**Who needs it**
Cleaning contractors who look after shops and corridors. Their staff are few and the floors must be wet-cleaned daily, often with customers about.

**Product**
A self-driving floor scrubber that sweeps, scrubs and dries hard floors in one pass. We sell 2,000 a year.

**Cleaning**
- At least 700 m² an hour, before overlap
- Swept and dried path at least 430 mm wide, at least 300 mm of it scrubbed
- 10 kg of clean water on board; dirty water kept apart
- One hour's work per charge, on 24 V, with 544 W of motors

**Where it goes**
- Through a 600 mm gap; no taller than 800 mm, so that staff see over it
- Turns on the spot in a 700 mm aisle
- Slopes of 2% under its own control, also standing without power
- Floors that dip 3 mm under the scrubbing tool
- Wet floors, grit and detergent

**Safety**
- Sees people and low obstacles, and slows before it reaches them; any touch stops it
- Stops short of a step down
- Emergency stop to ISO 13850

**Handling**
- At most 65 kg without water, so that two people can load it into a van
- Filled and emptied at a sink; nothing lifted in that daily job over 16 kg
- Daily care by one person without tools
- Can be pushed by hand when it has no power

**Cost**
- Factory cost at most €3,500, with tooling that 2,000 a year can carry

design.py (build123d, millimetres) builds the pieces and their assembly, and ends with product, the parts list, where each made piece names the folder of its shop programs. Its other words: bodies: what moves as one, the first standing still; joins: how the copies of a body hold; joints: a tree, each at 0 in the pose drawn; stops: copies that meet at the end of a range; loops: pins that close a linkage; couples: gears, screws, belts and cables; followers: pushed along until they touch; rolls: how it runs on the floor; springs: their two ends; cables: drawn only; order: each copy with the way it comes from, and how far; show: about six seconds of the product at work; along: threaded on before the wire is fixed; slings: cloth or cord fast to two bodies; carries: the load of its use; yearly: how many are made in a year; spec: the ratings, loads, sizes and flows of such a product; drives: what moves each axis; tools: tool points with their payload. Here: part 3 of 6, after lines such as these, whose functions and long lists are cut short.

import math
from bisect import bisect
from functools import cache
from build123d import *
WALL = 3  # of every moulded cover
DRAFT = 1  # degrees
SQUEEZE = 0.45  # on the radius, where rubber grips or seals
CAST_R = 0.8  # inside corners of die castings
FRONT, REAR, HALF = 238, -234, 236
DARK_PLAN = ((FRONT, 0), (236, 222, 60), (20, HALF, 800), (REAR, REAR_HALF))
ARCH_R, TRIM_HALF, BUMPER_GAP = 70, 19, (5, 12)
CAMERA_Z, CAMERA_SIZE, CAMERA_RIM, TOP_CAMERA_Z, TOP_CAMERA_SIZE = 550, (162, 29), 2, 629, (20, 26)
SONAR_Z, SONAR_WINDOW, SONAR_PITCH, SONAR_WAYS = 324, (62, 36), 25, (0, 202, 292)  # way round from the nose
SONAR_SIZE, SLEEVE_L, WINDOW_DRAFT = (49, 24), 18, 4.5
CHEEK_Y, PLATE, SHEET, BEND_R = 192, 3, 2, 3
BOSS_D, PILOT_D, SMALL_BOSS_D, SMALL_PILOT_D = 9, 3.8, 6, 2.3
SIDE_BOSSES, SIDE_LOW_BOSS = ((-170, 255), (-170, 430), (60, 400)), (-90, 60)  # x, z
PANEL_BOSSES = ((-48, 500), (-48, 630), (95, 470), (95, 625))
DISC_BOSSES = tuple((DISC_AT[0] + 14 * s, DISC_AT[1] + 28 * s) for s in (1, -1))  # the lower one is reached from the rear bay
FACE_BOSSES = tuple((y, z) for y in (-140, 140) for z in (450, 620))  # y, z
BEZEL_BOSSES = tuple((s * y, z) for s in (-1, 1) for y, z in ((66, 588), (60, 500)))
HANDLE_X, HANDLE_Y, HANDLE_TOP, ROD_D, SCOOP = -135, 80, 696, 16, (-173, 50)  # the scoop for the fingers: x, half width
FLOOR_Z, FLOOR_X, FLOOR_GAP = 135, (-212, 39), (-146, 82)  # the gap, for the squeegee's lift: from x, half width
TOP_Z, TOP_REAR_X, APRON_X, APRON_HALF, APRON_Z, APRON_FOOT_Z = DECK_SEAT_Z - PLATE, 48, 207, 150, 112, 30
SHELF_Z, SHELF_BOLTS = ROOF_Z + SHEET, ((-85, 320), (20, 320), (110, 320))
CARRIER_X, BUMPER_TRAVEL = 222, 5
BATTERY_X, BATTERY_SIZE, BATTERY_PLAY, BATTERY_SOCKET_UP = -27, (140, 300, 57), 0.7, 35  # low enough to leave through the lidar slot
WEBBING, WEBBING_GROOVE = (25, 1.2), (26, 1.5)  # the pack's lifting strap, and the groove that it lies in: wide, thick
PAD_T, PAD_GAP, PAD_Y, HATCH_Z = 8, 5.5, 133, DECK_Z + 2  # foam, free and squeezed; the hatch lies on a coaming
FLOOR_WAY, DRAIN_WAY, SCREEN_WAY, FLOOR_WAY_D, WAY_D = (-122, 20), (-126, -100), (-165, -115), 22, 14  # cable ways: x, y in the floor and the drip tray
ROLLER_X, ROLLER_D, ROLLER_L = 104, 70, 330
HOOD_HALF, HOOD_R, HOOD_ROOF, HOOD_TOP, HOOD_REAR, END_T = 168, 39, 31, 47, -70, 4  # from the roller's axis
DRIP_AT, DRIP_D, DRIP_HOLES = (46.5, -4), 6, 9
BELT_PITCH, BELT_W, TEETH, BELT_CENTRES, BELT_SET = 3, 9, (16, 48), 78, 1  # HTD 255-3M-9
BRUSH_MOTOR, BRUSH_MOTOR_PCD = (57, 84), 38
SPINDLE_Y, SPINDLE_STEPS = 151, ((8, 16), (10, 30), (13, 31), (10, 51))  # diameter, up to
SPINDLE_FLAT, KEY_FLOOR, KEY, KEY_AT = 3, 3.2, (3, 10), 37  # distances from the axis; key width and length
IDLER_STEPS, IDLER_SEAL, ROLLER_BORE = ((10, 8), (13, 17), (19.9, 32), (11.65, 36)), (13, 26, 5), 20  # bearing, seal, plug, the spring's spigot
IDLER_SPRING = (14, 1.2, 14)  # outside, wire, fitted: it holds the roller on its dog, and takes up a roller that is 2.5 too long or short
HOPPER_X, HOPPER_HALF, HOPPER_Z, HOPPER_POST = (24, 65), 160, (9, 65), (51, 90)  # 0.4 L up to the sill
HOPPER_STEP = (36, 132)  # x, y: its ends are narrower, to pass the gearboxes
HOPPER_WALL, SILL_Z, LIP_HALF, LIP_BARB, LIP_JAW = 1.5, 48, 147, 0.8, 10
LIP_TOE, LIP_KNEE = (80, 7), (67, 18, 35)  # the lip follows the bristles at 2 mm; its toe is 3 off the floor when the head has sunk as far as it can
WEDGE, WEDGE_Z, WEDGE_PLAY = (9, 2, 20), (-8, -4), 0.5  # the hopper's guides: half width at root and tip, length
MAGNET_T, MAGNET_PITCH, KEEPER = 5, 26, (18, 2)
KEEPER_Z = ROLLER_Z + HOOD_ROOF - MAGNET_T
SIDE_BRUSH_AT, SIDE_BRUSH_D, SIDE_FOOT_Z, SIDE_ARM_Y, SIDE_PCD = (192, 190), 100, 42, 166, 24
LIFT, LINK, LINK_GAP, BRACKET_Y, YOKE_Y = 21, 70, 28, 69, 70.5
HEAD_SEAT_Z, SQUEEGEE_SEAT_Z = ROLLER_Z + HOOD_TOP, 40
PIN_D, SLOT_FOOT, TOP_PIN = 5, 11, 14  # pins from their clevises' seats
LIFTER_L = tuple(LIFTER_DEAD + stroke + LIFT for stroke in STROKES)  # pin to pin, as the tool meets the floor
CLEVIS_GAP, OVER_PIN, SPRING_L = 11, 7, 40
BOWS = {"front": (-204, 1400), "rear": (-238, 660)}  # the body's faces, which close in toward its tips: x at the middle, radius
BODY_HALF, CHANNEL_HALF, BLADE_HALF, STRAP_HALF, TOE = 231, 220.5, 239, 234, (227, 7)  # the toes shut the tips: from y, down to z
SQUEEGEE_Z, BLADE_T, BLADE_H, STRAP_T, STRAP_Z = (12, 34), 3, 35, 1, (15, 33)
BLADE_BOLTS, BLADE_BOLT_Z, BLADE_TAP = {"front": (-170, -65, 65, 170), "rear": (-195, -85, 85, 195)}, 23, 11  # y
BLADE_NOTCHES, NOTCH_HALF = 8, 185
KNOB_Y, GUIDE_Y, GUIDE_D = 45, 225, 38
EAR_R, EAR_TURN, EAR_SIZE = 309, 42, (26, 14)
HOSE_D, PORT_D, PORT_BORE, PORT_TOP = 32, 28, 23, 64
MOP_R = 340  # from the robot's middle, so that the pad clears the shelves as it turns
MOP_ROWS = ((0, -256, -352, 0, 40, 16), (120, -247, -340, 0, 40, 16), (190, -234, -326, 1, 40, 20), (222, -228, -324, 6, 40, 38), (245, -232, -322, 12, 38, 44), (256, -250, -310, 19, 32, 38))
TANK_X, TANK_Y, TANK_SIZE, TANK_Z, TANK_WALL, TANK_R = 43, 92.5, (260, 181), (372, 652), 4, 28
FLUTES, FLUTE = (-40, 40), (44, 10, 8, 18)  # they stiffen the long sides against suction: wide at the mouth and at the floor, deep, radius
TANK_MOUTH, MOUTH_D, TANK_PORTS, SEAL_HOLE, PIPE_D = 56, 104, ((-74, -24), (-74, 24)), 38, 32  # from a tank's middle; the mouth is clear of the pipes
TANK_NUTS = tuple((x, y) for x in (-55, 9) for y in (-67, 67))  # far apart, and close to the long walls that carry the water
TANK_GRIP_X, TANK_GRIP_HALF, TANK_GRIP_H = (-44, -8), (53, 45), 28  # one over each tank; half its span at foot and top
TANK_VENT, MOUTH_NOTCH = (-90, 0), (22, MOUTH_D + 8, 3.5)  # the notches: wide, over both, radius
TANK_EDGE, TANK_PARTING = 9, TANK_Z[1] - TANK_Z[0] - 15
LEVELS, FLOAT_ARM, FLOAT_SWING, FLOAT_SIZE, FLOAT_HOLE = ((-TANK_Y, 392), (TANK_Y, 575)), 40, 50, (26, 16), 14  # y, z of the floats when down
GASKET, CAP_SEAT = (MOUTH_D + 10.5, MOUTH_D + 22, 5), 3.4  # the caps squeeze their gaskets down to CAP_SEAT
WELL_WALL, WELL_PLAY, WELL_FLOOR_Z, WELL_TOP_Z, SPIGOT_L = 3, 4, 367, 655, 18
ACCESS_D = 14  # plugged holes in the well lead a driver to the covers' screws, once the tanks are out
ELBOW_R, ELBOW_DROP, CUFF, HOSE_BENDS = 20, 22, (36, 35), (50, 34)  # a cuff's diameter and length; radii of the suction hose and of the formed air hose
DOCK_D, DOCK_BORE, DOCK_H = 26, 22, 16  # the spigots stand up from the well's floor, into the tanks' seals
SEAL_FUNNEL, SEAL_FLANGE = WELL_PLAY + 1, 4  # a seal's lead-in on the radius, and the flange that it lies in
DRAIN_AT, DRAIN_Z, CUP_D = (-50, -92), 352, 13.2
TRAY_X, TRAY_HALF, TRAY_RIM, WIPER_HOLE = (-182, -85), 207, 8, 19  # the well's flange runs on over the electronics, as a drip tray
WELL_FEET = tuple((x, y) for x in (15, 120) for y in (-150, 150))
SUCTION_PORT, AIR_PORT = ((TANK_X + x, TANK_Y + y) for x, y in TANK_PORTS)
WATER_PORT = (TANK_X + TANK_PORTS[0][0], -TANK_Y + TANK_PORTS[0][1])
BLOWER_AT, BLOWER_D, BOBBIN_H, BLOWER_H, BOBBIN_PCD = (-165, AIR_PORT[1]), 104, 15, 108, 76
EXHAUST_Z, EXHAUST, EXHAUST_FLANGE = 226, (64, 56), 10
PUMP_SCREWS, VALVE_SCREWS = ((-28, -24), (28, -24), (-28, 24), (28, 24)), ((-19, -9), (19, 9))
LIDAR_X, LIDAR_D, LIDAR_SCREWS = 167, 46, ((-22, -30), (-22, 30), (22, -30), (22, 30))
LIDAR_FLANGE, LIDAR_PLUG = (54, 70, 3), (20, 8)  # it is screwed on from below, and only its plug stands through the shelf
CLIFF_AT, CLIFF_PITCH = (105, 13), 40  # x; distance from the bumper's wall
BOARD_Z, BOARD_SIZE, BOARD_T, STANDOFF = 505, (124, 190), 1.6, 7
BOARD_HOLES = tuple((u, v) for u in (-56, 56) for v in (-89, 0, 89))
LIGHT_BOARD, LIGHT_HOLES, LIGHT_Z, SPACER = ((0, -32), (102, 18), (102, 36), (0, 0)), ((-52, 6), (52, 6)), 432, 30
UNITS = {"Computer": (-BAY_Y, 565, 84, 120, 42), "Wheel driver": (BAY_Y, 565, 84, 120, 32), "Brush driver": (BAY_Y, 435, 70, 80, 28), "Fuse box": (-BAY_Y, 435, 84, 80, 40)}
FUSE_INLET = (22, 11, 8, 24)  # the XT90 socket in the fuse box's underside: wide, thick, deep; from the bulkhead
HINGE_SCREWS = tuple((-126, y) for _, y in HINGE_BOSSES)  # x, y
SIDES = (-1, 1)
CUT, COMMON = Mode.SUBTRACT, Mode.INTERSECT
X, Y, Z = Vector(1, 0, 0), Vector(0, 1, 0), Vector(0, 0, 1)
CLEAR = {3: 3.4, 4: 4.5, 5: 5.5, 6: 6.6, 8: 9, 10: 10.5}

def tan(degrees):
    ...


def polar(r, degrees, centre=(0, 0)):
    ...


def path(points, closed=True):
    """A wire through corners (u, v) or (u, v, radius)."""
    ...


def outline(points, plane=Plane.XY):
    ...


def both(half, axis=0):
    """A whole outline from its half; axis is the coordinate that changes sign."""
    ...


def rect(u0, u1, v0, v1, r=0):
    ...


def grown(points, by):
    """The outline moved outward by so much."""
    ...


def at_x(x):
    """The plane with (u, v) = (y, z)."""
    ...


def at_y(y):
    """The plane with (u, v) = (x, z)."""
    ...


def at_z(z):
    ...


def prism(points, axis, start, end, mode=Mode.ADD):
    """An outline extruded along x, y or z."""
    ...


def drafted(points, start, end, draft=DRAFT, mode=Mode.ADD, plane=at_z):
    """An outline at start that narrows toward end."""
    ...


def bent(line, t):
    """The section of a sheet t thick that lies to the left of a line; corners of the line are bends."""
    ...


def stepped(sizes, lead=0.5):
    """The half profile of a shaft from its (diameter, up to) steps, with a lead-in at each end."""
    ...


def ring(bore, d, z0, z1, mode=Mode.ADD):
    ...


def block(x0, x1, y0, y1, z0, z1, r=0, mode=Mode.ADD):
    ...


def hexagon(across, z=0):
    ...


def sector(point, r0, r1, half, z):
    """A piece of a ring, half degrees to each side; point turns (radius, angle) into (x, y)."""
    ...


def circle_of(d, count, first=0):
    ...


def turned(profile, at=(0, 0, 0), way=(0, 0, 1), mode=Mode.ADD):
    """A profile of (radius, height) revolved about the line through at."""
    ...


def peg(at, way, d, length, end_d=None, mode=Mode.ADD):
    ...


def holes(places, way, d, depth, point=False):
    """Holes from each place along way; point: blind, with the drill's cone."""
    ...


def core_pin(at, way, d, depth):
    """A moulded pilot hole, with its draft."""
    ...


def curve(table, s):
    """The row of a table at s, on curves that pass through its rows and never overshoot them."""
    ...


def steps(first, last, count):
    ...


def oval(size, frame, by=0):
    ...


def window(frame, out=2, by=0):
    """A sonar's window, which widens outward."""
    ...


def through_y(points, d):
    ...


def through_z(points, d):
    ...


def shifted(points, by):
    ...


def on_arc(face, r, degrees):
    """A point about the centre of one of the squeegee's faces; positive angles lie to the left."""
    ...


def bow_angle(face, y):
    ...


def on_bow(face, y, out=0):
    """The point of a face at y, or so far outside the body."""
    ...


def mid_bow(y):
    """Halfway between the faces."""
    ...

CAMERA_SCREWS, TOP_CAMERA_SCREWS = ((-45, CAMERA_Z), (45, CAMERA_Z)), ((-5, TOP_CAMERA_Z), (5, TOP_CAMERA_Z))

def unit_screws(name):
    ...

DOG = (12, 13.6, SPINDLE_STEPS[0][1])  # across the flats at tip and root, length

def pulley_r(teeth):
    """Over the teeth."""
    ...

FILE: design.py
GROOVE, TOOTH_L, SMALL_HUB = (2.1, 1.7, 1.3), BELT_W + 1, (20, 8)  # HTD 3M: wide at the tips and at the root, deep


def toothing(teeth):
    """A pulley's outline: round-bottomed grooves between teeth with rounded tips."""
    r, (mouth, root, depth) = pulley_r(teeth), GROOVE
    tip = math.sqrt(r * r - mouth * mouth / 4)
    groove = ((tip, -mouth / 2, 0.3), (r - depth, -root / 2, 0.8), (r - depth, root / 2, 0.8), (tip, mouth / 2, 0.3))
    return [(*polar(math.hypot(u, v), 360 * (k + 0.5) / teeth + math.degrees(math.atan2(v, u))), radius) for k in range(teeth) for u, v, radius in groove]


def make_roller_pulley():
    """Its flange guides the belt on the outer side."""
    r, bore = pulley_r(TEETH[1]), SPINDLE_STEPS[-1][0] / 2
    with BuildPart() as pulley:
        prism(toothing(TEETH[1]), "z", 0, TOOTH_L)
        turned([(0, TOOTH_L), (r + 2, TOOTH_L), (r + 2, TOOTH_L + 1.2), (7, TOOTH_L + 1.2), (7, TOOTH_L + 2), (0, TOOTH_L + 2)])
        through_z([(0, 0)], 2 * bore)
        block(0, bore + 1.4, -KEY[0] / 2, KEY[0] / 2, 0, TOOTH_L + 2, mode=CUT)
    return pulley.part


def make_motor_pulley():
    """Its hub guides the belt on the inner side."""
    hub, length = SMALL_HUB
    with BuildPart() as pulley:
        peg((0, 0, 0), Z, hub, length)
        prism(toothing(TEETH[0]), "z", length, length + TOOTH_L)
        through_z([(0, 0)], 8)
        holes([(0, 0, length / 2)], X, 4, hub)
    return pulley.part


def make_toothed_belt():
    """Drawn without its teeth"""
    def loop(by):
        big, small = pulley_r(TEETH[1]) + by, pulley_r(TEETH[0]) + by
        slant = math.degrees(math.asin((big - small) / BELT_CENTRES))
        low, high = [(*polar(big, a), 0) for a in (180 - slant, 270, slant)], [(*polar(small, a, (0, BELT_CENTRES)), 0) for a in (slant, 90, 180 - slant)]
        return Plane.XZ * Face(Wire([Edge.make_three_point_arc(*low), Edge.make_line(low[2], high[0]), Edge.make_three_point_arc(*high), Edge.make_line(high[2], low[0])]))

    with BuildPart() as belt:
        extrude(loop(1.2), BELT_W, dir=Y)
        extrude(loop(0), BELT_W, dir=Y, mode=CUT)
    return belt.part


def make_brush_motor():
    """z = 0 is its mounting face."""
    d, length = BRUSH_MOTOR
    with BuildPart() as motor:
        turned([(0, -length), (d / 2 - 3, -length), (d / 2, -length + 3), (d / 2, 0), (12.5, 0), (12.5, 2), (4.03, 2), (4.03, -12), (15.3, -12), (15.3, -length + 14), (0, -length + 14)])
        holes([(*p, 0) for p in circle_of(BRUSH_MOTOR_PCD, 4, 45)], -Z, 4, 8)
    return motor.part


def make_brush_rotor():
    with BuildPart() as rotor:
        turned([(0, 14.2 - BRUSH_MOTOR[1]), (15, 14.2 - BRUSH_MOTOR[1]), (15, -12.2), (4, -12.2), (4, 23.5), (3.5, 24), (0, 24)])
        block(3.5, 5, -4, 4, 5, 24, mode=CUT)
    return rotor.part


def make_roller():
    """Rows of bristles on a core; along z from its right end."""
    with BuildPart() as roller:
        with BuildSketch() as rows:
            Circle(18)
            for k in range(10):
                add(outline([polar(r, 36 * k + a) for r, a in ((17, -9), (ROLLER_D / 2, -8), (ROLLER_D / 2, 0), (ROLLER_D / 2, 8), (17, 9))]).moved(Rot(0, 0, 18)))
        extrude(rows.sketch, ROLLER_L)
        peg((0, 0, 0), Z, ROLLER_BORE, IDLER_STEPS[2][1] - IDLER_STEPS[1][1] + IDLER_SPRING[2], mode=CUT)
        peg((0, 0, 0), Z, ROLLER_BORE + 2, 2, ROLLER_BORE, CUT)
        tip = SPINDLE_Y + ROLLER_L / 2
        loft([hexagon(DOG[0] + 0.05, tip - 0.2), hexagon(DOG[1] + 0.05, tip + DOG[2])], ruled=True, mode=CUT)
        peg((0, 0, tip), -Z, 10, 6, mode=CUT)
    return roller.part


def drip_places():
    return steps(-ROLLER_L / 2 + 15, ROLLER_L / 2 - 15, DRIP_HOLES)


DRIP_ENDS = (-HOOD_HALF - 6, HOOD_HALF + 7)  # cap and elbow bear on the hood's ends


def make_drip_tube():
    with BuildPart() as tube:
        turned(rect(DRIP_D / 2 - 1, DRIP_D / 2, *DRIP_ENDS), way=Y)
        holes([(0, y, 0) for y in drip_places()], -Z, 1, DRIP_D)
    return tube.part


def hopper_plan():
    """At the rim; each end has a groove for its wedge."""
    (x0, x1), (step_x, step_y), (root, tip, length), x = HOPPER_X, HOPPER_STEP, WEDGE, HOPPER_POST[0]
    flank = lambda side, y, r: (x + side * (root + WEDGE_PLAY + (tip - root) * (HOOD_HALF - y) / length), y, r)
    floor = HOOD_HALF - length - 1
    return both([(x0, step_y, 4), (step_x, step_y, 2), (step_x, HOPPER_HALF, 3), flank(-1, HOPPER_HALF, 3), flank(-1, floor, 1), flank(1, floor, 1), flank(1, HOPPER_HALF, 3), (x1, HOPPER_HALF, 3)], 1)


def make_hopper():
    """Catches what the roller throws over its sill."""
    (_, x1), (z0, z1), wall = HOPPER_X, HOPPER_Z, HOPPER_WALL
    plan, middle, post = hopper_plan(), HOPPER_POST[0], KEEPER_Z - KEEPER[1]
    with BuildPart() as hopper:
        drafted(plan, z1, z0, 0.7)
        drafted(grown(plan, -wall), z1, z0 + wall, 0.7, CUT)
        prism(both([(LIP_HALF + 3, z1), (LIP_HALF + 1, SILL_Z)]), "x", x1 - 2.5, x1 + 1, CUT)
        for y in (-HOPPER_POST[1], HOPPER_POST[1]):
            turned([(2.9, z0), (4.8, z0), (4.2, post), (1.55, post), (1.4, post - 15), (2.5, post - 16)], (middle, y, 0))
            peg((middle, y, z0), Z, 5.8, wall, 5.75, CUT)
        through_z([(middle, y) for y in steps(-140, 140, 8)], 3)
    return hopper.part


def lip_section():
    """x and z; its two jaws straddle the hopper's drafted front wall, and a barb snaps under the floor."""
    wall = lambda z, inside=0: (HOPPER_X[1] - (HOPPER_Z[1] - z) * tan(0.7) - inside, z)
    heel, top, jaw = HOPPER_Z[0], SILL_Z + 1.5, SILL_Z - LIP_JAW
    return [(LIP_KNEE[0], top), wall(top, HOPPER_WALL + 2), wall(jaw, HOPPER_WALL + 2), wall(jaw, HOPPER_WALL + 0.5), wall(jaw + 1, HOPPER_WALL - SQUEEZE), wall(SILL_Z, HOPPER_WALL - SQUEEZE), wall(SILL_Z),
            wall(heel), wall(heel, LIP_BARB), wall(heel - 0.5, LIP_BARB), wall(LIP_TOE[1]), LIP_TOE, LIP_KNEE]


def make_hopper_lip():
    """The rubber ramp up which the roller sweeps litter into the hopper."""
    with BuildPart() as lip:
        prism(lip_section(), "y", -LIP_HALF, LIP_HALF)
    return lip.part


def make_magnet():
    with BuildPart() as magnet:
        block(-6.75, 6.75, -20, 20, -MAGNET_T, 0, 1)
        ends = [(0, s * MAGNET_PITCH / 2, -MAGNET_T) for s in SIDES]
        holes(ends, Z, CLEAR[3], MAGNET_T)
        holes(ends, Z, 6.4, 2.5)
    return magnet.part


def make_keeper():
    """z = 0 is the face that meets the magnet."""
    d, t = KEEPER
    with BuildPart() as disc:
        turned([(2.2, -t), (d / 2, -t), (d / 2, 0), (4, 0), (2.2, -1.8)])
    return disc.part


def make_keeper_screw():
    with BuildPart() as part:
        turned([(0, -16), (0.15, -16), (2, -11.2), (2, -2), (4, 0), (0, 0)])
        for w, l in ((0.3, 1.8), (1.8, 0.3)):
            block(-w, w, -l, l, -1.2, 0, mode=CUT)
    return part.part


def make_side_motor():
    """z = 0 is the gearbox's face; the shaft points down."""
    with BuildPart() as motor:
        turned([(3.03, -2), (6, -2), (6, 0), (16, 0), (16, 26), (14, 26), (14, 66), (12, 68), (0, 68), (0, 10), (5.1, 10), (5.1, 5), (3.03, 5)])
        holes([(*p, 0) for p in circle_of(SIDE_PCD, 2)], Z, 3, 7)
    return motor.part


def make_side_shaft():
    with BuildPart() as shaft:
        turned([(0, -24), (2.6, -24), (3, -23.6), (3, 5.1), (5, 5.1), (5, 9.9), (0, 9.9)])
        block(2.5, 4, -3, 3, -24, -8, mode=CUT)
    return shaft.part


def make_side_brush():
    """A slit push-on hub, whose two halves spring onto the shaft, with a cone of tufts, drawn as the floor bends them; z = 0 is the floor."""
    top, foot, r = SIDE_FOOT_Z - 7, SIDE_FOOT_Z + PLATE - 24, SIDE_BRUSH_D / 2
    with BuildPart() as brush:
        turned([(0, 12), (24, 12), (24, 17), (9, 20), (8, top), (0, top)])
        tuft = Solid.make_loft([Wire.make_circle(d / 2, Plane(p, z_dir=(27, 0, -11))) for d, p in ((4, (20, 0, 14.5)), (7, (r - 1.4, 0, 3.3)))])
        with PolarLocations(0, 18):
            add(tuft)
        with BuildPart(mode=CUT):
            peg((0, 0, top), -Z, 5.8, top - foot, 6.05)
            block(2.5, 4, -4, 4, 0, top, mode=CUT)
        block(-10, 10, -0.5, 0.5, foot, top, mode=CUT)
    return brush.part


# ================================================================ lifts: the actuator's origin is its top pin
def make_lifter(k):
    nose = OVER_PIN + SPRING_L - LIFTER_L[k]
    with BuildPart() as case:
        prism(rect(-6, 6, -12, 6, 5), "y", -CLEVIS_GAP / 2 + 0.3, CLEVIS_GAP / 2 - 0.3)
        block(-11, 11, -11, 11, nose, -8, 4)
        block(-11, 11, -34, 0, -22, -8, 4)
        peg((0, -23, -22), -Z, 21, 40)
        peg((0, 0, nose), Z, 10.1, -nose - 13, mode=CUT)
        through_y([(0, 0)], PIN_D + 0.05)
    return case.part


def make_lifter_rod(k):
    with BuildPart() as rod:
        turned(stepped(((10, LIFTER_L[k] + 5 - 13 - LIFT),)), (0, 0, -LIFTER_L[k] - 5))
        through_y([(0, -LIFTER_L[k])], PIN_D + 0.05)
    return rod.part


PIN_GRIP = CLEVIS_GAP + 2 * SHEET + 0.2


def make_clevis_pin():
    with BuildPart() as pin:
        r = PIN_D / 2
        turned([(0, 1.6), (4, 1.6), (4, 0), (r, 0), (r, -PIN_GRIP), (2, -PIN_GRIP), (2, -PIN_GRIP - 0.75), (r, -PIN_GRIP - 0.75), (r, -PIN_GRIP - 2), (r - 0.5, -PIN_GRIP - 2.5), (0, -PIN_GRIP - 2.5)])
    return pin.part


def make_coil(outer, wire, length):
    with BuildPart() as spring:
        ring(outer - 2 * wire, outer, 0, length)
    return spring.part


LIFT_SPRING, BUMPER_SPRING = (17, 1.1, SPRING_L), (11, 0.8, CARRIER_X - SHEET - APRON_X)


def make_lift_spring():
    return make_coil(*LIFT_SPRING)


def make_bumper_spring():
    return make_coil(*BUMPER_SPRING)


def make_idler_spring():
    return make_coil(*IDLER_SPRING)


# ================================================================ squeegee and mop
def crescent(d, half, z):
    """The body's plan, d inside its faces."""
    arc = lambda face, ys: [(*on_bow(face, y, -d), z) for y in ys]
    front, rear = arc("front", (-half, 0, half)), arc("rear", (half, 0, -half))
    return Face(Wire([Edge.make_three_point_arc(*front), Edge.make_line(front[2], rear[0]), Edge.make_three_point_arc(*rear), Edge.make_line(rear[2], front[0])]))


def radial(degrees):
    return Vector(*polar(1, 180 - degrees))


def blade_screws(face, out=0):
    """Where each screw of a blade meets the body's face, or lies so far outside it, and the way that it is driven."""
    return [(Vector(*on_bow(face, y, out), BLADE_BOLT_Z), radial(bow_angle(face, y)) * (1 if face == "front" else -1)) for y in BLADE_BOLTS[face]]


def squeegee_taps():
    """Place and thread of the knobs' and the guide rollers' bosses."""
    return [(mid_bow(side * y), d) for side in SIDES for y, d in ((KNOB_Y, 6), (GUIDE_Y, 5))]


def make_squeegee_body(cast=False):
    """The suction channel between the blades. It narrows toward its tips, where two toes reach down between them."""
    (z0, z1), (toe_y, toe_z), port = SQUEEGEE_Z, TOE, mid_bow(0)
    with BuildPart() as channel:
        loft([crescent(2.7, toe_y - 2, z0), crescent(3.5, toe_y - 3, z1 - 3)], ruled=True)
        fillet(channel.faces().sort_by(Axis.Z)[-1].edges(), CAST_R)
        for side in SIDES:  # seats for the guide rollers' screws
            prism([(side * y, z) for y, z in ((CHANNEL_HALF - 0.5, z1), (CHANNEL_HALF, z1 - 13), (BODY_HALF, z1 - 13), (BODY_HALF, z1))], "x", REAR - 20, 0, CUT)
        for at, way in (screw for face in BOWS for screw in blade_screws(face)):  # webs for the blades' screws
            drafted(rect(0, 40, -4.5, 4.5), z1 - 1, BLADE_BOLT_Z - 5, 2, CUT, lambda z: Plane((at.X, at.Y, z), way, Z))
    with BuildPart() as body:
        loft([crescent(0, BODY_HALF, toe_z), crescent(0.5, BODY_HALF - 0.6, z1)], ruled=True)
        with BuildPart(mode=CUT):
            prism(both([(toe_y, toe_z), (toe_y - 1, z0)]), "x", REAR - 20, 0)
            drafted(rect(REAR - 20, BOWS["rear"][0] + 2.5, -12, 12), z0, toe_z, 2, CUT)  # a lug keeps the rear blade from being sucked in under the port
        add(channel.part, mode=CUT)
        peg((*port, z1 - 1), Z, PORT_D + 0.5, PORT_TOP - z1 + 1, PORT_D - 0.4)
        peg((*port, z1 - 3), Z, PORT_BORE + 0.6, PORT_TOP - z1 + 3, PORT_BORE - 1.2, CUT)
        for at, d in squeegee_taps():
            peg((*at, z1 - 1), Z, 2 * d + 0.4, SQUEEGEE_SEAT_Z - z1 + 1, 2 * d)
            if abs(at[1]) < CHANNEL_HALF:
                peg((*at, z1 - 1), -Z, d + 7, 13, d + 5.5)
            if cast:
                peg((*at, SQUEEGEE_SEAT_Z), -Z, d - 1.4, 13, d - 2.4, CUT)
            else:
                holes([(*at, SQUEEGEE_SEAT_Z)], -Z, d, 16, True)
        for at, way in (screw for face in BOWS for screw in blade_screws(face) if not cast):
            holes([at], way, 4, BLADE_TAP, True)
    return body.part


FRONT_R, BACK_R = (r for _, r in BOWS.values())
BANDS = {  # face, inner radius, thickness, z from and to, half width
    "rear blade": ("rear", BACK_R, BLADE_T, 0, BLADE_H, BLADE_HALF), "front blade": ("front", FRONT_R - BLADE_T, BLADE_T, 0, BLADE_H, BLADE_HALF),
    "rear strap": ("rear", BACK_R + BLADE_T, STRAP_T, *STRAP_Z, STRAP_HALF), "front strap": ("front", FRONT_R - BLADE_T - STRAP_T, STRAP_T, *STRAP_Z, STRAP_HALF)}
NOTCH_ANGLES, NOTCH_SIZE = [bow_angle("front", y) for y in steps(-NOTCH_HALF, NOTCH_HALF, BLADE_NOTCHES)], (5, 9)

def band(name):
    face, r, t, z0, z1, half = BANDS[name]
    with BuildPart() as strip:
        extrude(sector(lambda *at: on_arc(face, *at), r, r + t, bow_angle(face, half), z0), z1 - z0, dir=Z)
        for at, way in blade_screws(face, 10):
            holes([at], way, CLEAR[4], 20)
        for a in NOTCH_ANGLES if name == "front blade" else ():  # let the water in
            frame = Plane((*on_arc(face, r - 1, a), 0), Z.cross(radial(a)), radial(a))
            extrude(outline(rect(-NOTCH_SIZE[0] / 2, NOTCH_SIZE[0] / 2, -1, NOTCH_SIZE[1]), frame), t + 2, mode=CUT)
    return strip.part


def make_rear_blade():
    return band("rear blade")


def make_front_blade():
    return band("front blade")


def make_rear_strap():
    return band("rear strap")


def make_front_strap():
    return band("front strap")


def make_guide_roller():
    r = GUIDE_D / 2
    with BuildPart() as roller:
        turned([(3.1, 0), (8, 0), (8.2, 6.5), (r - 3.4, 6.5), (r - 3, 0), (r, 0), (r - 0.3, 9.5, 2.5), (5.6, 9.5), (5.5, 4.8), (3.1, 4.8)])
    return roller.part


def ear_line(along, inside=8):
    """A point of the carrier's left edge, so far along it from the ear and inside it."""
    return polar(along, 90 - EAR_TURN, polar(EAR_R - inside, 180 - EAR_TURN))


def mop_plan():
    x, y = mid_bow(GUIDE_Y)
    return [(-256, 0), (-256, 60, 350), (-218, 175, 30), (x + 9, y - 10, 9), (x + 9, y + 9, 8), (*ear_line(43), 6), (*ear_line(-60), 120), (-278, 60, 450), (-278, 0)]


def make_mop_carrier():
    """A bowed plate behind the squeegee, held under the guide rollers, with a low, rounded grip turned up at each end."""
    z, (length, high) = SQUEEGEE_SEAT_Z, EAR_SIZE
    with BuildPart() as ear:
        prism(bent([(EAR_R - 12, z), (EAR_R, z), (EAR_R, z + high)], SHEET), "y", -length / 2, length / 2)
        prism(rect(-length / 2, length / 2, 0, z + high, 6), "x", 0, EAR_R + 1, COMMON)
    with BuildPart() as carrier:
        prism(both(mop_plan(), 1), "z", z, z + SHEET)
        add([ear.part.moved(Rot(0, 0, 180 + side * EAR_TURN)) for side in SIDES])
        through_z([mid_bow(side * GUIDE_Y) for side in SIDES], 5.1)
    return carrier.part


def make_mop():
    """A microfibre pad; its loose ends ride up."""
    wires = []
    for y in steps(-MOP_ROWS[-1][0], MOP_ROWS[-1][0], 41):
        front, rear, low, high, tail = curve(MOP_ROWS, abs(y))
        x = lambda k: front + (rear - front) * k
        points = [(x(0), (low + high) / 2), (x(0.06), high), (x(0.3), high + 1), (x(0.6), (high + tail) / 2), (x(0.9), tail - 2), (x(1), (low + tail) / 2), (x(0.9), low + 1), (x(0.5), low - 1), (x(0.1), low + 1)]
        wires.append(Wire([Edge.make_spline([(u, y, v) for u, v in points], periodic=True, parameters=list(range(len(points) + 1)))]))
    with BuildPart() as mop:
        add(Solid.make_loft(wires))
        block(-400, -200, -300, 300, -10, 0, mode=CUT)
        peg((0, 0, -5), Z, 2 * MOP_R, 70, mode=COMMON)
        prism(both([ear_line(60, -2), ear_line(-70, -2), (-282, 60), (-282, 0)], 1), "z", SQUEEGEE_SEAT_Z, 60, CUT)
    return mop.part


# ================================================================ tanks, water and air
def tank_plan(d=0):
    (l, w), (mouth, floor, depth, r) = (size / 2 for size in TANK_SIZE), FLUTE
    flank = [(-l, -w, TANK_R), *((x + u, v - w, r) for x in FLUTES for u, v in ((-mouth / 2, 0), (-floor / 2, depth), (floor / 2, depth), (mouth / 2, 0))), (l, -w, TANK_R)]
    return grown(both(flank, 1), -d)


@cache
def tank_body(d):
    """Both tanks come from one mould, which parts under the top edge's radius. z = 0 is the underside."""
    with BuildPart() as body:
        drafted(tank_plan(d), TANK_PARTING, d)
        drafted(tank_plan(d), TANK_PARTING, TANK_Z[1] - TANK_Z[0] - d)
        fillet([e for k in (0, -1) for e in body.faces().sort_by(Axis.Z)[k].edges()], TANK_EDGE - d)
    return body.part


def float_frame(k):
    """Outside a tank's rear wall, at its float's pivot: z points into the tank, and x along the float's arm when it is down."""
    y, rise = polar(FLOAT_ARM, FLOAT_SWING / 2)
    z = LEVELS[k][1] + rise - TANK_Z[0]
    return Plane(((TANK_PARTING - z) * tan(DRAFT) - TANK_SIZE[0] / 2, y, z), (rise * tan(DRAFT), -y, -rise), (1, 0, tan(DRAFT)))


def tank(ports, k):
    height = TANK_Z[1] - TANK_Z[0]
    with BuildPart() as shell:
        add(tank_body(0))
        add(tank_body(TANK_WALL), mode=CUT)
        holes([(TANK_MOUTH, 0, height)], -Z, MOUTH_D, 8)
        w, l, r = MOUTH_NOTCH
        block(TANK_MOUTH - w / 2, TANK_MOUTH + w / 2, -l / 2, l / 2, height - 8, height, r, CUT)
        holes([(*p, height) for p in TANK_NUTS], -Z, 7, 8)
        holes([(*p, 0) for p in ports], Z, SEAL_HOLE, 8)
        holes([float_frame(k).offset(-1).origin], float_frame(k).z_dir, FLOAT_HOLE, 8)
        if k == 0:
            holes([(*TANK_VENT, height)], -Z, 2, 8)
    return shell.part


def make_clean_tank():
    return tank(TANK_PORTS[:1], 0)


def make_recovery_tank():
    return tank(TANK_PORTS, 1)


def make_float_mount():
    """Pushes into a grommet from inside the tank; two pegs end the float's swing. z = 0 is the tank's outer face."""
    neck, stop = FLOAT_HOLE / 2 - 1.5 + SQUEEZE, math.degrees(math.asin(3.25 / 7.5))
    with BuildPart() as mount:
        turned([(0, -1), (neck - 1, -1), (neck, 0), (neck, 5.5), (9, 5.5), (9, 7.5), (2.5, 7.5), (2.5, 16.4), (4, 16.4), (4, 18), (0, 18)])
        for angle in (stop, -FLOAT_SWING - stop):
            peg((*polar(7.5, angle), 7.5), Z, 2.5, 5)
    return mount.part


def make_level_float():
    """Its magnet lies in the face toward the wall."""
    with BuildPart() as swing:
        peg((0, 0, 7.7), Z, 10, 8.5)
        block(0, FLOAT_ARM, -2, 2, 8, 14)
        turned([(0, 6), (FLOAT_SIZE[0] / 2, 6, 2), (FLOAT_SIZE[0] / 2, 6 + FLOAT_SIZE[1], 2), (0, 6 + FLOAT_SIZE[1])], (FLOAT_ARM, 0, 0))
        through_z([(0, 0)], 5.2)
    return swing.part


LUG_HALF, LUG_TOP = MOUTH_NOTCH[0] / 2 - 2, -CAP_SEAT - TANK_WALL - 0.2


def make_tank_cap():
    """A bayonet cap with a finger bar: a quarter turn runs its two ramped lugs under the tank's wall. z = 0 is the underside of its flange."""
    r, rim, foot = MOUTH_D / 2, GASKET[1] / 2, LUG_TOP - 3.5
    with BuildPart() as cap:
        turned([(0, -14), (r - 0.6, -14, 2), (r - 0.3, 0), (rim, 0), (rim - 0.1, 2.5), (r - 2.8, 2.5), (r - 3.1, -11.5), (0, -11.5)])
        drafted(rect(-1.3, 1.3, -r + 2, r - 2), -12, 2.5, 0.7)
        for side in SIDES:
            prism(both([(0, foot), (LUG_HALF - 0.1, foot), (LUG_HALF, LUG_TOP - 2), (2.5, LUG_TOP), (0, LUG_TOP)]), "x", *sorted((side * (r - 2.2), side * (r + 3))))
    return cap.part


def make_cap_gasket():
    with BuildPart() as gasket:
        ring(*GASKET[:2], 0, GASKET[2])
    return gasket.part


PIPE_SEAT, PIPE_L, FITTING_Z = 2, 245, (-8, 19)  # the fittings, from the pipes' tops; there is just room to lift them off
PIPE_Z = TANK_Z[0] + PIPE_SEAT


def make_port_seal():
    """Grips a pipe in the tank's floor. Its funnel finds the well's spigot wherever the tank hangs in its play; its bead slides on and seals round it, however the floor warps or lifts."""
    bead, outer, inner = DOCK_D / 2 - 0.7, SEAL_HOLE / 2 + SQUEEZE, PIPE_D / 2 - SQUEEZE
    with BuildPart() as seal:
        turned([(bead + SEAL_FUNNEL, -SEAL_FLANGE), (21.8, -SEAL_FLANGE), (21.6, 0), (outer, 0), (outer, 10), (outer - 1.5, 12), (inner, 12), (inner, PIPE_SEAT), (bead, PIPE_SEAT), (bead, 0.8)])
    return seal.part


def make_standpipe():
    with BuildPart() as pipe:
        ring(PIPE_D - 4, PIPE_D, 0, PIPE_L)
    return pipe.part


BASKET_AT, BASKET_D, BASKET_TURN, CAGE_AT, CAGE_D, CAGE_TURN, BALL_D = 50, 60, -20, 46, 50, 25, 40  # from their pipes


def make_strainer():
    """A bend that throws the dirty water level into a tall basket, whose slots face away from the float. Its mouth lies 18 above the level at which that shuts.
    It pulls off its pipe, to be emptied; z = 0 is the pipe's top."""
    x, r, (socket, rim), floor = BASKET_AT, BASKET_D / 2, FITTING_Z, -125
    duct = lambda half: [(-half, -half, half), (x, -half), (x, half), (-half, half, half)]
    with BuildPart() as basket:
        prism(duct(19), "z", socket, rim)
        peg((x, 0, floor), Z, BASKET_D, rim - floor)
        prism(duct(14), "z", 0, rim - 2, CUT)
        peg((x, 0, floor + 2), Z, BASKET_D - 4, rim - floor, mode=CUT)
        peg((0, 0, 0), -Z, PIPE_D - 2 * SQUEEZE, -socket, mode=CUT)
        for u in steps(x - 18, x + 18, 7):
            block(u - 1.5, u + 1.5, -r, -8, floor, socket - 2, mode=CUT)
    return basket.part


def make_float_valve():
    """An elbow on the air pipe, with a ball that lies 55 under its seat in a wide, open cage, out of the draught, until the water lifts it. The cage's mesh is left off"""
    x, (socket, top), seat, floor = CAGE_AT, FITTING_Z, -2, -92
    with BuildPart() as valve:
        block(-19, x + 19, -19, 19, socket, top, 19)
        peg((x, 0, floor - 3), Z, CAGE_D, 4 - floor)
        block(-14, x + 14, -14, 14, 1, top - 2, 14, CUT)
        peg((0, 0, 0), -Z, PIPE_D + 0.1, -socket, mode=CUT)
        holes([(0, 0, seat), (x, 0, seat)], Z, PIPE_D - 4, 4)
        peg((x, 0, floor), Z, BALL_D + 5, seat - floor, mode=CUT)
        for a in (30, 90, 150):
            add(Pos(x, 0, floor + 6) * Rot(0, 0, a) * Solid.make_box(CAGE_D + 2, 16, -floor - 16, Plane((-CAGE_D / 2 - 1, -8, 0))), mode=CUT)
        with Locations((x, 0, floor + BALL_D / 2 - 0.2)):
            Sphere(BALL_D / 2)
    return valve.part


def make_tank_valve():
    """The clean tank's outlet: a poppet under a screen, over a socket for the well's spigot; z = 0 is its shoulder in the seal."""
    r = PIPE_D / 2
    with BuildPart() as valve:
        turned([(r - 2, 0), (r, 0), (r, 36), (0, 36), (0, 34), (r - 2, 34), (r - 2, 18), (3, 18), (3, 11), (r - 2, 11)])
        for a in (0, 60, 120):
            add(Pos(0, 0, 26) * Rot(0, 0, a) * Solid.make_box(40, 5, 12, Plane((-20, -2.5, -6))), mode=CUT)
    return valve.part


def make_dock_coupling():
    """Sits in the well's spigot and opens the tank's valve; z = 0 is the well's floor."""
    r, foot = DOCK_BORE / 2, -SPIGOT_L - WALL
    with BuildPart() as coupling:
        turned([(2, DOCK_H + 8), (2.8, DOCK_H + 8), (2.8, DOCK_H), (r + 0.15, DOCK_H), (r - 0.25, foot), (r - 1, foot - 1), (3, foot - 1), (3, foot - 11), (2, foot - 11)])
    return coupling.part


def make_well_plug():
    """Shuts a foot's cup; z = 0 is the well's floor."""
    with BuildPart() as bung:
        turned([(0, -8), (CUP_D / 2 - 0.5, -8), (CUP_D / 2 + 0.3, -5), (CUP_D / 2 + SQUEEZE, 0), (8.5, 0), (8.5, 2, 1), (0, 2)])
    return bung.part


def make_tank_handle():
    """Ties the two tanks into one, with a grip over each, so that two hands lift the pair level whichever is full."""
    (x0, _), (x1, y), (g0, g1), (foot, top) = TANK_NUTS[0], TANK_NUTS[-1], TANK_GRIP_X, TANK_GRIP_HALF
    end, near, far = TANK_Y + y + 9, TANK_Y - foot - 7, TANK_Y + foot + 7
    hats = [(side * TANK_Y + u, z) for side in SIDES for u, z in ((-foot, 0), (-top, TANK_GRIP_H), (top, TANK_GRIP_H), (foot, 0))]
    edge = lambda pad, grip: [(pad, near, 4), (grip, near, 2), (grip, far, 2), (pad, far, 4), (pad, end, 4)]
    with BuildPart() as handle:
        prism(bent([(-end, 0), *hats, (end, 0)], PLATE), "x", x0 - 9, x1 + 9)
        prism(both(edge(x0 - 9, g0) + edge(x1 + 9, g1)[::-1], 1), "z", 0, TANK_GRIP_H + PLATE, COMMON)
        through_z([(u, side * TANK_Y + v) for u, v in TANK_NUTS for side in SIDES], CLEAR[5])
    return handle.part


def well_plan(d):
    return grown(rect(TANK_X - TANK_SIZE[0] / 2, TANK_X + TANK_SIZE[0] / 2, -TANK_Y - TANK_SIZE[1] / 2, TANK_Y + TANK_SIZE[1] / 2, TANK_R), WELL_PLAY + d)


WELL_CUPS, HANDLE_RODS = (*WELL_FEET, (TANK_X, 0)), [(HANDLE_X, side * HANDLE_Y) for side in SIDES]


def access_frames():
    """On the well's inner wall, in line with each cover screw that lies behind it; z points into the well."""
    (front, half, _), slope = well_plan(0)[2], tan(DRAFT)
    inset = lambda z: (WELL_TOP_Z - z) * slope
    flanks = [(side, at) for side in SIDES for at in (*PANEL_BOSSES, SIDE_BOSSES[-1])] + [(-1, DISC_BOSSES[0])]
    return ([Plane((front - inset(z), y, z), Y, (-1, 0, slope)) for y, z in FACE_BOSSES + BEZEL_BOSSES] +
            [Plane((x, side * (half - inset(z)), z), X, (0, -side, slope)) for side, (x, z) in flanks])


def make_tank_well(access=True):
    """The tub that the tanks stand in; its three spigots meet their ports. What falls behind the lid runs off the tray into the tub, and down its drain."""
    floor, top, under, (back, front) = WELL_FLOOR_Z, WELL_TOP_Z, WELL_FLOOR_Z - WALL, TRAY_X
    r, bore = DOCK_D / 2, DOCK_BORE / 2
    with BuildPart() as well:
        drafted(well_plan(WELL_WALL), top, under)
        prism(both([(back, TRAY_HALF, 10), (front, TRAY_HALF), (60, 211.5, 480), (212, 184, 32)], 1), "z", top - WALL, top)
        drafted(both([(back + 2.8, TRAY_HALF - 2.8, 7.2), (front, TRAY_HALF - 2.8), (front, TRAY_HALF - 0.5), (back + 0.5, TRAY_HALF - 0.5, 9.5)], 1), top, top + TRAY_RIM)
        peg((*SCREEN_WAY, top), Z, WAY_D + 5, TRAY_RIM, WAY_D + 4.7)
        peg((*SCREEN_WAY, top - WALL), Z, WAY_D, TRAY_RIM + WALL, WAY_D + 0.4, CUT)
        holes([(*at, top - WALL) for at in HANDLE_RODS], Z, WIPER_HOLE, WALL)
        holes([(*at, top - WALL) for at in HINGE_SCREWS], Z, CLEAR[4], WALL)
        drafted(well_plan(0), top, floor, mode=CUT)
        for at in (SUCTION_PORT, AIR_PORT, WATER_PORT):
            peg((*at, floor - 1), -Z, PORT_D + 0.2, SPIGOT_L + WALL - 1, PORT_D - 0.2)
            turned([(0, 0), (r + 0.1, 0), (r - 0.05, DOCK_H - 3), (r - 0.7, DOCK_H), (0, DOCK_H)], (*at, floor))
            peg((*at, floor + DOCK_H), -Z, 2 * bore + 0.4, DOCK_H + SPIGOT_L + WALL, 2 * bore - 0.4, CUT)
        peg((*DRAIN_AT, DRAIN_Z), Z, 8.6, under - DRAIN_Z + 1, 9)
        peg((*DRAIN_AT, DRAIN_Z), Z, 5.6, floor - DRAIN_Z, 6, CUT)
        seat = SHELF_Z + SHEET
        for at in WELL_CUPS:
            peg((*at, seat), Z, 16, under - seat + 1, 18.2)
            peg((*at, seat + WALL), Z, 11, floor - seat - WALL, CUP_D, CUT)
        holes([(*at, seat) for at in WELL_FEET], Z, CLEAR[4], WALL)
        for x, y in ((x, side * TANK_Y + dy) for x in (-52, 145) for side in SIDES for dy in (-60, 60)):  # pads that carry the tanks
            drafted(rect(x - 15, x + 15, y - 1.2, y + 1.2), floor, TANK_Z[0])
        for frame in access_frames() if access else ():
            holes([frame.offset(1).origin], -frame.z_dir, ACCESS_D, WELL_WALL + 2)
    return well.part


def tube(way, d, bore):
    with BuildSketch(Plane(way.position_at(0), z_dir=way.tangent_at(0))) as section:
        Circle(d / 2)
        Circle(bore / 2, mode=CUT)
    sweep(section.sketch, way)


ELBOW_Z, HOSE_BORE = WELL_FLOOR_Z - WALL - SPIGOT_L, PORT_D - 2 * SQUEEZE
HOSE_Z, CUFF_X = ELBOW_Z - ELBOW_DROP, AIR_PORT[0] - ELBOW_R - 2
BLOWER_Z = FLOOR_Z + PLATE + BOBBIN_H


def make_port_elbow():
    """Cemented onto a spigot of the well, it gives the hose a level seat of a cuff's length. z = 0 is the spigot's tip."""
    way = at_y(0) * path([(0, 0), (0, -ELBOW_DROP, ELBOW_R), (CUFF_X - AIR_PORT[0] - CUFF[1], -ELBOW_DROP)], False)
    with BuildPart() as elbow:
        tube(way, PORT_D, DOCK_BORE)
        turned([(DOCK_BORE / 2 + 1, -2), (17, -2), (17, 16), (PORT_D / 2 + 0.12, 16), (PORT_D / 2 + 0.12, 0), (DOCK_BORE / 2 + 1, 0)])
    return elbow.part


def make_air_hose():
    y, end = AIR_PORT[1], BLOWER_AT[0]
    with BuildPart() as hose:
        tube(at_y(y) * path([(CUFF_X, HOSE_Z), (end, HOSE_Z, HOSE_BENDS[1]), (end, BLOWER_Z + BLOWER_H + 2)], False), CUFF[0], HOSE_BORE)
    return hose.part


def make_suction_hose():
    """Drawn without its corrugations"""
    y, port = SUCTION_PORT[1], mid_bow(0)[0]
    ends = (CUFF_X, y, HOSE_Z), (port, 0, SQUEEGEE_SEAT_Z + 7)
    with BuildLine() as way:
        FilletPolyline(ends[0], (-145, y, HOSE_Z), (-172, 32, 235), (port, 0, 110), ends[1], radius=HOSE_BENDS[0])
    with BuildPart() as hose:
        tube(way.wire(), HOSE_D, HOSE_BORE)
        for at, along in zip(ends, (-X, Z)):
            turned(rect(HOSE_D / 2 - 1, CUFF[0] / 2, 0, CUFF[1]), at, along)
    return hose.part


def exhaust_plan(by):
    w, h = EXHAUST
    return rect(-w / 2 - by, w / 2 + by, -h / 2 - by, h / 2 + by, 3)


def make_blower():
    """Motor below, fan housing above with the inlet on top and the flared outlet behind; z = 0 is its foot."""
    r, h = BLOWER_D / 2, BLOWER_H
    with BuildPart() as blower:
        turned([(0, 0), (44, 0), (44, 8), (34, 8), (34, h - 42), (r, h - 40, 4), (r, h - 6, 8), (PORT_D / 2, h), (PORT_D / 2, h + 20), (12, h + 20), (12, h - 6), (r - 4, h - 9), (r - 4, h - 36), (4.05, h - 36),
                (4.05, 56), (16.4, 56), (16.4, 14), (0, 14)])
        outlet = REAR + WALL + PAD_GAP - BLOWER_AT[0]  # its flange squeezes the gasket
        mouth = lambda by: shifted([p[:2] for p in exhaust_plan(by)], (0, EXHAUST_Z - BLOWER_Z))
        loft([outline(mouth(2), at_x(outlet + 2)), outline(rect(-24, 24, h - 38, h - 8), at_x(7 - r))], ruled=True)
        prism(mouth(EXHAUST_FLANGE), "x", outlet, outlet + 5)
        loft([outline(mouth(0), at_x(outlet)), outline(rect(-20, 20, h - 34, h - 12), at_x(5 - r)), outline(rect(-20, 20, h - 34, h - 12), at_x(-30))], ruled=True, mode=CUT)
        holes([(*p, 0) for p in circle_of(BOBBIN_PCD, 3, 90)], Z, 4, 8)
    return blower.part


def make_fan():
    h = BLOWER_H
    with BuildPart() as fan:
        turned([(0, 14.2), (16, 14.2), (16, 55.8), (4, 55.8), (4, h - 33), (44, h - 33), (44, h - 31), (0, h - 29)])
        for k in range(9):
            prism([polar(r, 40 * k + a) for r, a in ((12, 0), (43, 30), (43, 32), (12, 7))], "z", h - 32, h - 14)
    return fan.part


def make_bobbin():
    with BuildPart() as bobbin:
        turned([(0, 7), (2, 7), (2, 0), (7.5, 0), (7.5, BOBBIN_H), (2, BOBBIN_H), (2, BOBBIN_H + 6), (0, BOBBIN_H + 6)])
    return bobbin.part


def make_exhaust_gasket():
    """Seals the blower's outlet to the rear cover, so that no damp air stays in the bay."""
    with BuildPart() as gasket:
        prism(exhaust_plan(EXHAUST_FLANGE), "z", 0, PAD_T)
        prism(exhaust_plan(0), "z", 0, PAD_T, CUT)
    return gasket.part


SILENCER_OUTLINE, SILENCER_T = exhaust_plan(-0.5), 6


def make_silencer():
    """Open foam behind the exhaust's slots; it lies unsqueezed inside the gasket."""
    with BuildPart() as foam:
        prism(SILENCER_OUTLINE, "z", 0, SILENCER_T)
    return foam.part


def make_pump():
    with BuildPart() as pump:
        block(-34, 34, -29, 29, 0, 3, 4)
        block(-36, -4, -19, 19, 3, 42, 4)
        peg((-4, 0, 22), X, 34, 42)
        for y in (-9, 9):
            turned(rect(2, 3, 42, 54), (-22, y, 0))
        through_z(PUMP_SCREWS, CLEAR[4])
    return pump.part


def make_valve():
    with BuildPart() as valve:
        block(-24, 24, -14, 14, 0, 3, 3)
        block(-11, 11, -11, 11, 3, 20, 2)
        peg((0, 0, 20), Z, 20, 26)
        turned(rect(2, 3, -22, 22), (0, 0, 13), X)
        through_z(VALVE_SCREWS, CLEAR[4])
    return valve.part


def make_elbow():
    """The brass compression elbow on the drip tube; the tube enters along z, the water along x."""
    with BuildPart() as elbow:
        extrude(hexagon(11), 8)
        block(-4.5, 4.5, -4.5, 4.5, 8, 19, 1)
        peg((0, 0, 14.5), X, 6, 15)
        peg((0, 0, 0), Z, DRIP_D, 7, mode=CUT)
        peg((0, 0, 0), Z, 4, 16.5, mode=CUT)
        peg((0, 0, 14.5), X, 4, 15, mode=CUT)
    return elbow.part


def make_tube_cap():
    with BuildPart() as cap:
        turned([(0, -2), (4.5, -2), (4.5, 6), (DRIP_D / 2 - 0.15, 6), (DRIP_D / 2 - 0.15, 0), (0, 0)])
    return cap.part


# ================================================================ sensors, boards and fittings
def sleeve(corner):
    """A rubber dish round an ultrasonic pair; z = 0 is the belt's widest line."""
    sunk = 7 if corner else 4
    with BuildPart() as dish:
        add(window(Plane.XY, -0.3, -0.03))
        if corner:
            r = DARK_PLAN[1][2]
            peg((0, -30, -r - 1), Y, 2 * r, 60, mode=COMMON)
        extrude(oval(SONAR_SIZE, at_z(-SLEEVE_L), -SQUEEZE), SLEEVE_L, mode=CUT)
        loft([oval(SONAR_SIZE, at_z(-sunk), -SQUEEZE), oval(SONAR_SIZE, at_z(0), 5)], ruled=True, mode=CUT)
    return dish.part


def make_sonar_sleeve():
    return sleeve(False)


def make_corner_sleeve():
    return sleeve(True)


def make_sonar():
    """z = 0 is its face."""
    with BuildPart() as sonar:
        extrude(oval(SONAR_SIZE, at_z(-16)), 16)
        for side in SIDES:
            turned(rect(7.5, 10.5, -3, 0), (side * SONAR_PITCH / 2, 0, 0), mode=CUT)
    return sonar.part


def make_sonar_ring():
    """The pale damping ring round a transducer."""
    with BuildPart() as collar:
        ring(15, 21, -3, 0.6)
    return collar.part


def make_stereo_camera():
    """z = 0 is its back."""
    w, h, depth = CAMERA_SIZE[0] / 2 - 0.3, CAMERA_SIZE[1] / 2 - 0.3, 30
    with BuildPart() as camera:
        block(-w, w, -h, h, 0, depth, 7.7)
        block(-w + 2, w - 2, -h + 2, h - 2, depth - 1, depth, 6, CUT)
        for x in (-60, -20, 60):
            turned([(0, depth - 4), (4, depth - 4), (4, depth - 3), (8.5, depth - 1), (0, depth - 1)], (x, 0, 0), mode=CUT)
        drafted(rect(-3.5, 3.5, -5, 5, 2), depth - 1, depth - 3, 30, CUT)
        holes([(y, 0, 0) for y, _ in CAMERA_SCREWS], Z, 4, 8)
    return camera.part


def make_top_camera():
    with BuildPart() as camera:
        w, h = (size / 2 - 0.3 for size in TOP_CAMERA_SIZE)
        block(-w, w, -h, h, 0, 14, 2)
        turned([(0, 14), (6, 14), (6, 18), (4, 18), (3, 17), (0, 17)])
        turned([(0, 14), (2, 14), (2, 24, 1.5), (0, 24)], (0, 9, 0))  # its lamp
        holes([(y, 0, 0) for y, _ in TOP_CAMERA_SCREWS], Z, 3, 8)
    return camera.part


def make_code_camera():
    """Reads the location codes; z = 0 is its lens."""
    with BuildPart() as camera:
        turned([(0, -1), (4, -1), (5, 0), (7, 0), (7, -12), (11, -12), (11, -30), (0, -30)])
    return camera.part


def make_lidar():
    """Hangs under the shelf; z = 0 is the top of its flange."""
    l, w, t = LIDAR_FLANGE
    with BuildPart() as lidar:
        block(-l / 2, l / 2, -w / 2, w / 2, -t, 0, 4)
        peg((0, 0, 0), Z, *LIDAR_PLUG)
        turned([(0, -t), (LIDAR_D / 2, -t), (LIDAR_D / 2, -23), (6.05, -23), (6.05, -19), (10.1, -19), (10.1, -11), (0, -11)])
        through_z(LIDAR_SCREWS, CLEAR[3])
    return lidar.part


def make_lidar_head():
    with BuildPart() as head:
        turned([(0, -11.1), (10, -11.1), (10, -18.9), (6, -18.9), (6, -24), (LIDAR_D / 2 - 1, -24), (LIDAR_D / 2 - 3, -55, 3), (0, -55)])
        holes([(LIDAR_D / 2, y, -40) for y in (-7, 7)], -X, 10, 6)
    return head.part


CLIFF_SEAT = 11  # the sensor's ears lie so far up in the pod, so that the floor stays in its range when the nose dips


def make_cliff_pod():
    """The ledge inside the bumper, ahead of a wheel. The sensor's axis is z; y points to the bumper's wall."""
    wall = CLIFF_AT[1]
    with BuildPart() as pod:
        drafted(rect(-31, 31, -12, wall, 2), 0, 2.5, 0.5)
        drafted(rect(-31, 31, wall - 2.6, wall), 0, 16, 0.5)
        drafted(rect(-28, 28, -10.5, 11, 6), 0, CLIFF_SEAT + 2.5, 2)
        for side in SIDES:
            peg((side * CLIFF_PITCH / 2, 0, CLIFF_SEAT), Z, SMALL_BOSS_D + 0.3, 11, SMALL_BOSS_D)
        drafted(rect(-17.5, 17.5, -11.9, 0, 1), 0, CLIFF_SEAT + 2, 2)
        drafted(rect(-25.5, 25.5, -8.3, 8.3, 4), 0, CLIFF_SEAT, 3, CUT)
        loft([outline(rect(-15.3, 15.3, y, 0), at_z(z)) for y, z in ((-10.5, 0), (-6.8, CLIFF_SEAT))], ruled=True, mode=CUT)  # the slope beside the sensor's windows
        block(-15.3, 15.3, -6.8, 6.8, 0, 20, mode=CUT)
        for side in SIDES:
            core_pin((side * CLIFF_PITCH / 2, 0, CLIFF_SEAT), Z, SMALL_PILOT_D, 9.5)
    return pod.part


def make_cliff_sensor():
    """z = 0 is the top of its ears."""
    with BuildPart() as sensor:
        block(-15, 15, -6.5, 6.5, -5.5, 9)
        block(-CLIFF_PITCH / 2 - 3.8, CLIFF_PITCH / 2 + 3.8, -3.8, 3.8, -1.5, 0, 3.7)
        for x0, x1 in ((-13, -5), (-3, 13)):
            block(x0, x1, -4.5, 4.5, -5.5, -4.5, mode=CUT)
        through_z([(side * CLIFF_PITCH / 2, 0) for side in SIDES], 3.2)
    return sensor.part


def make_arch_trim():
    """Lines the bumper's wheel arch, below the carrier's arm; z points into the robot from the bumper's wall."""
    r = ARCH_R + 0.5
    strip = lambda *sizes: sector(polar, *sizes)
    with BuildPart() as trim:
        extrude(strip(r, r + 12, TRIM_HALF, 0), 2, dir=Z)
        loft([strip(r, r + 2.6, TRIM_HALF, 2), strip(r + 0.3, r + 2.3, TRIM_HALF - 0.3, 24)], ruled=True)
    return trim.part


def make_control_board():
    w, h = BOARD_SIZE
    with BuildPart() as board:
        block(-w / 2, w / 2, -h / 2, h / 2, 0, BOARD_T, 3)
        through_z(BOARD_HOLES, 3.2)
    return board.part


def make_light_board():
    with BuildPart() as board:
        prism(both(LIGHT_BOARD), "z", 0, BOARD_T)
        through_z(LIGHT_HOLES, 3.2)
    return board.part


def unit_sockets(name):
    _, _, w, h, _ = UNITS[name]
    return [(u, 10 - h / 2) for u in steps(12 - w / 2, w / 2 - 12, 5 if name == "Fuse box" else w // 14)]


def make_unit(name):
    """A cased unit on the rear bulkhead, with its foot plate and a row of sockets below."""
    y, z, w, h, depth = UNITS[name]
    with BuildPart() as unit:
        block(-w / 2, w / 2, -h / 2 - 11, h / 2 + 11, 0, 2, 3)
        block(-w / 2, w / 2, -h / 2, h / 2, 2, depth, 2)
        if name == "Fuse box":
            block(3 - w / 2, w / 2 - 3, 22 - h / 2, h / 2 - 3, depth, depth + 6, 4)  # the lid over its fuses
            wide, thick, deep, out = FUSE_INLET
            block(-wide / 2, wide / 2, -h / 2, deep - h / 2, out - thick / 2, out + thick / 2, mode=CUT)
        else:
            for x in steps(-w / 2 + 9, w / 2 - 9, 7):
                block(x - 3, x + 3, -h / 2 + 24, h / 2, depth - 7, depth, mode=CUT)
        for u, v in unit_sockets(name):
            block(u - 5, u + 5, v - 5, v + 5, depth - 6, depth, mode=CUT)
        through_z([(u - y, v - z) for u, v in unit_screws(name)], CLEAR[4])
    return unit.part


def make_battery():
    l, w, h = BATTERY_SIZE
    with BuildPart() as battery:
        block(-l / 2, l / 2, -w / 2, w / 2, 0, h, 8)
        fillet(battery.faces().filter_by(Plane.XY).edges(), 4)
        block(-l / 2, 8 - l / 2, -88, -52, BATTERY_SOCKET_UP - 8, BATTERY_SOCKET_UP + 8, mode=CUT)  # keyed socket for load and charger, reached from the rear bay
        with BuildPart(mode=CUT):
            block(-WEBBING_GROOVE[0] / 2, WEBBING_GROOVE[0] / 2, -w / 2, w / 2, 0, h)
            prism(girth(), "x", -l / 2, l / 2, CUT)
    return battery.part


def girth():
    """y and z of the floor of the battery's groove."""
    _, w, h = BATTERY_SIZE
    return grown(rect(-w / 2, w / 2, 0, h, 5), -WEBBING_GROOVE[1])


def make_battery_strap():
    """Runs under the pack, and lies on it in two tails. Folded out, they reach past both flanks, where two hands lift the pack by them and draw it out of the slot."""
    wide, thick = WEBBING
    with BuildPart() as strap:
        prism(grown(girth(), thick), "x", -wide / 2, wide / 2)
        prism(girth(), "x", -wide, wide, CUT)
        block(-wide, wide, -8, 8, BATTERY_SIZE[2] / 2, BATTERY_SIZE[2], mode=CUT)
    return strap.part
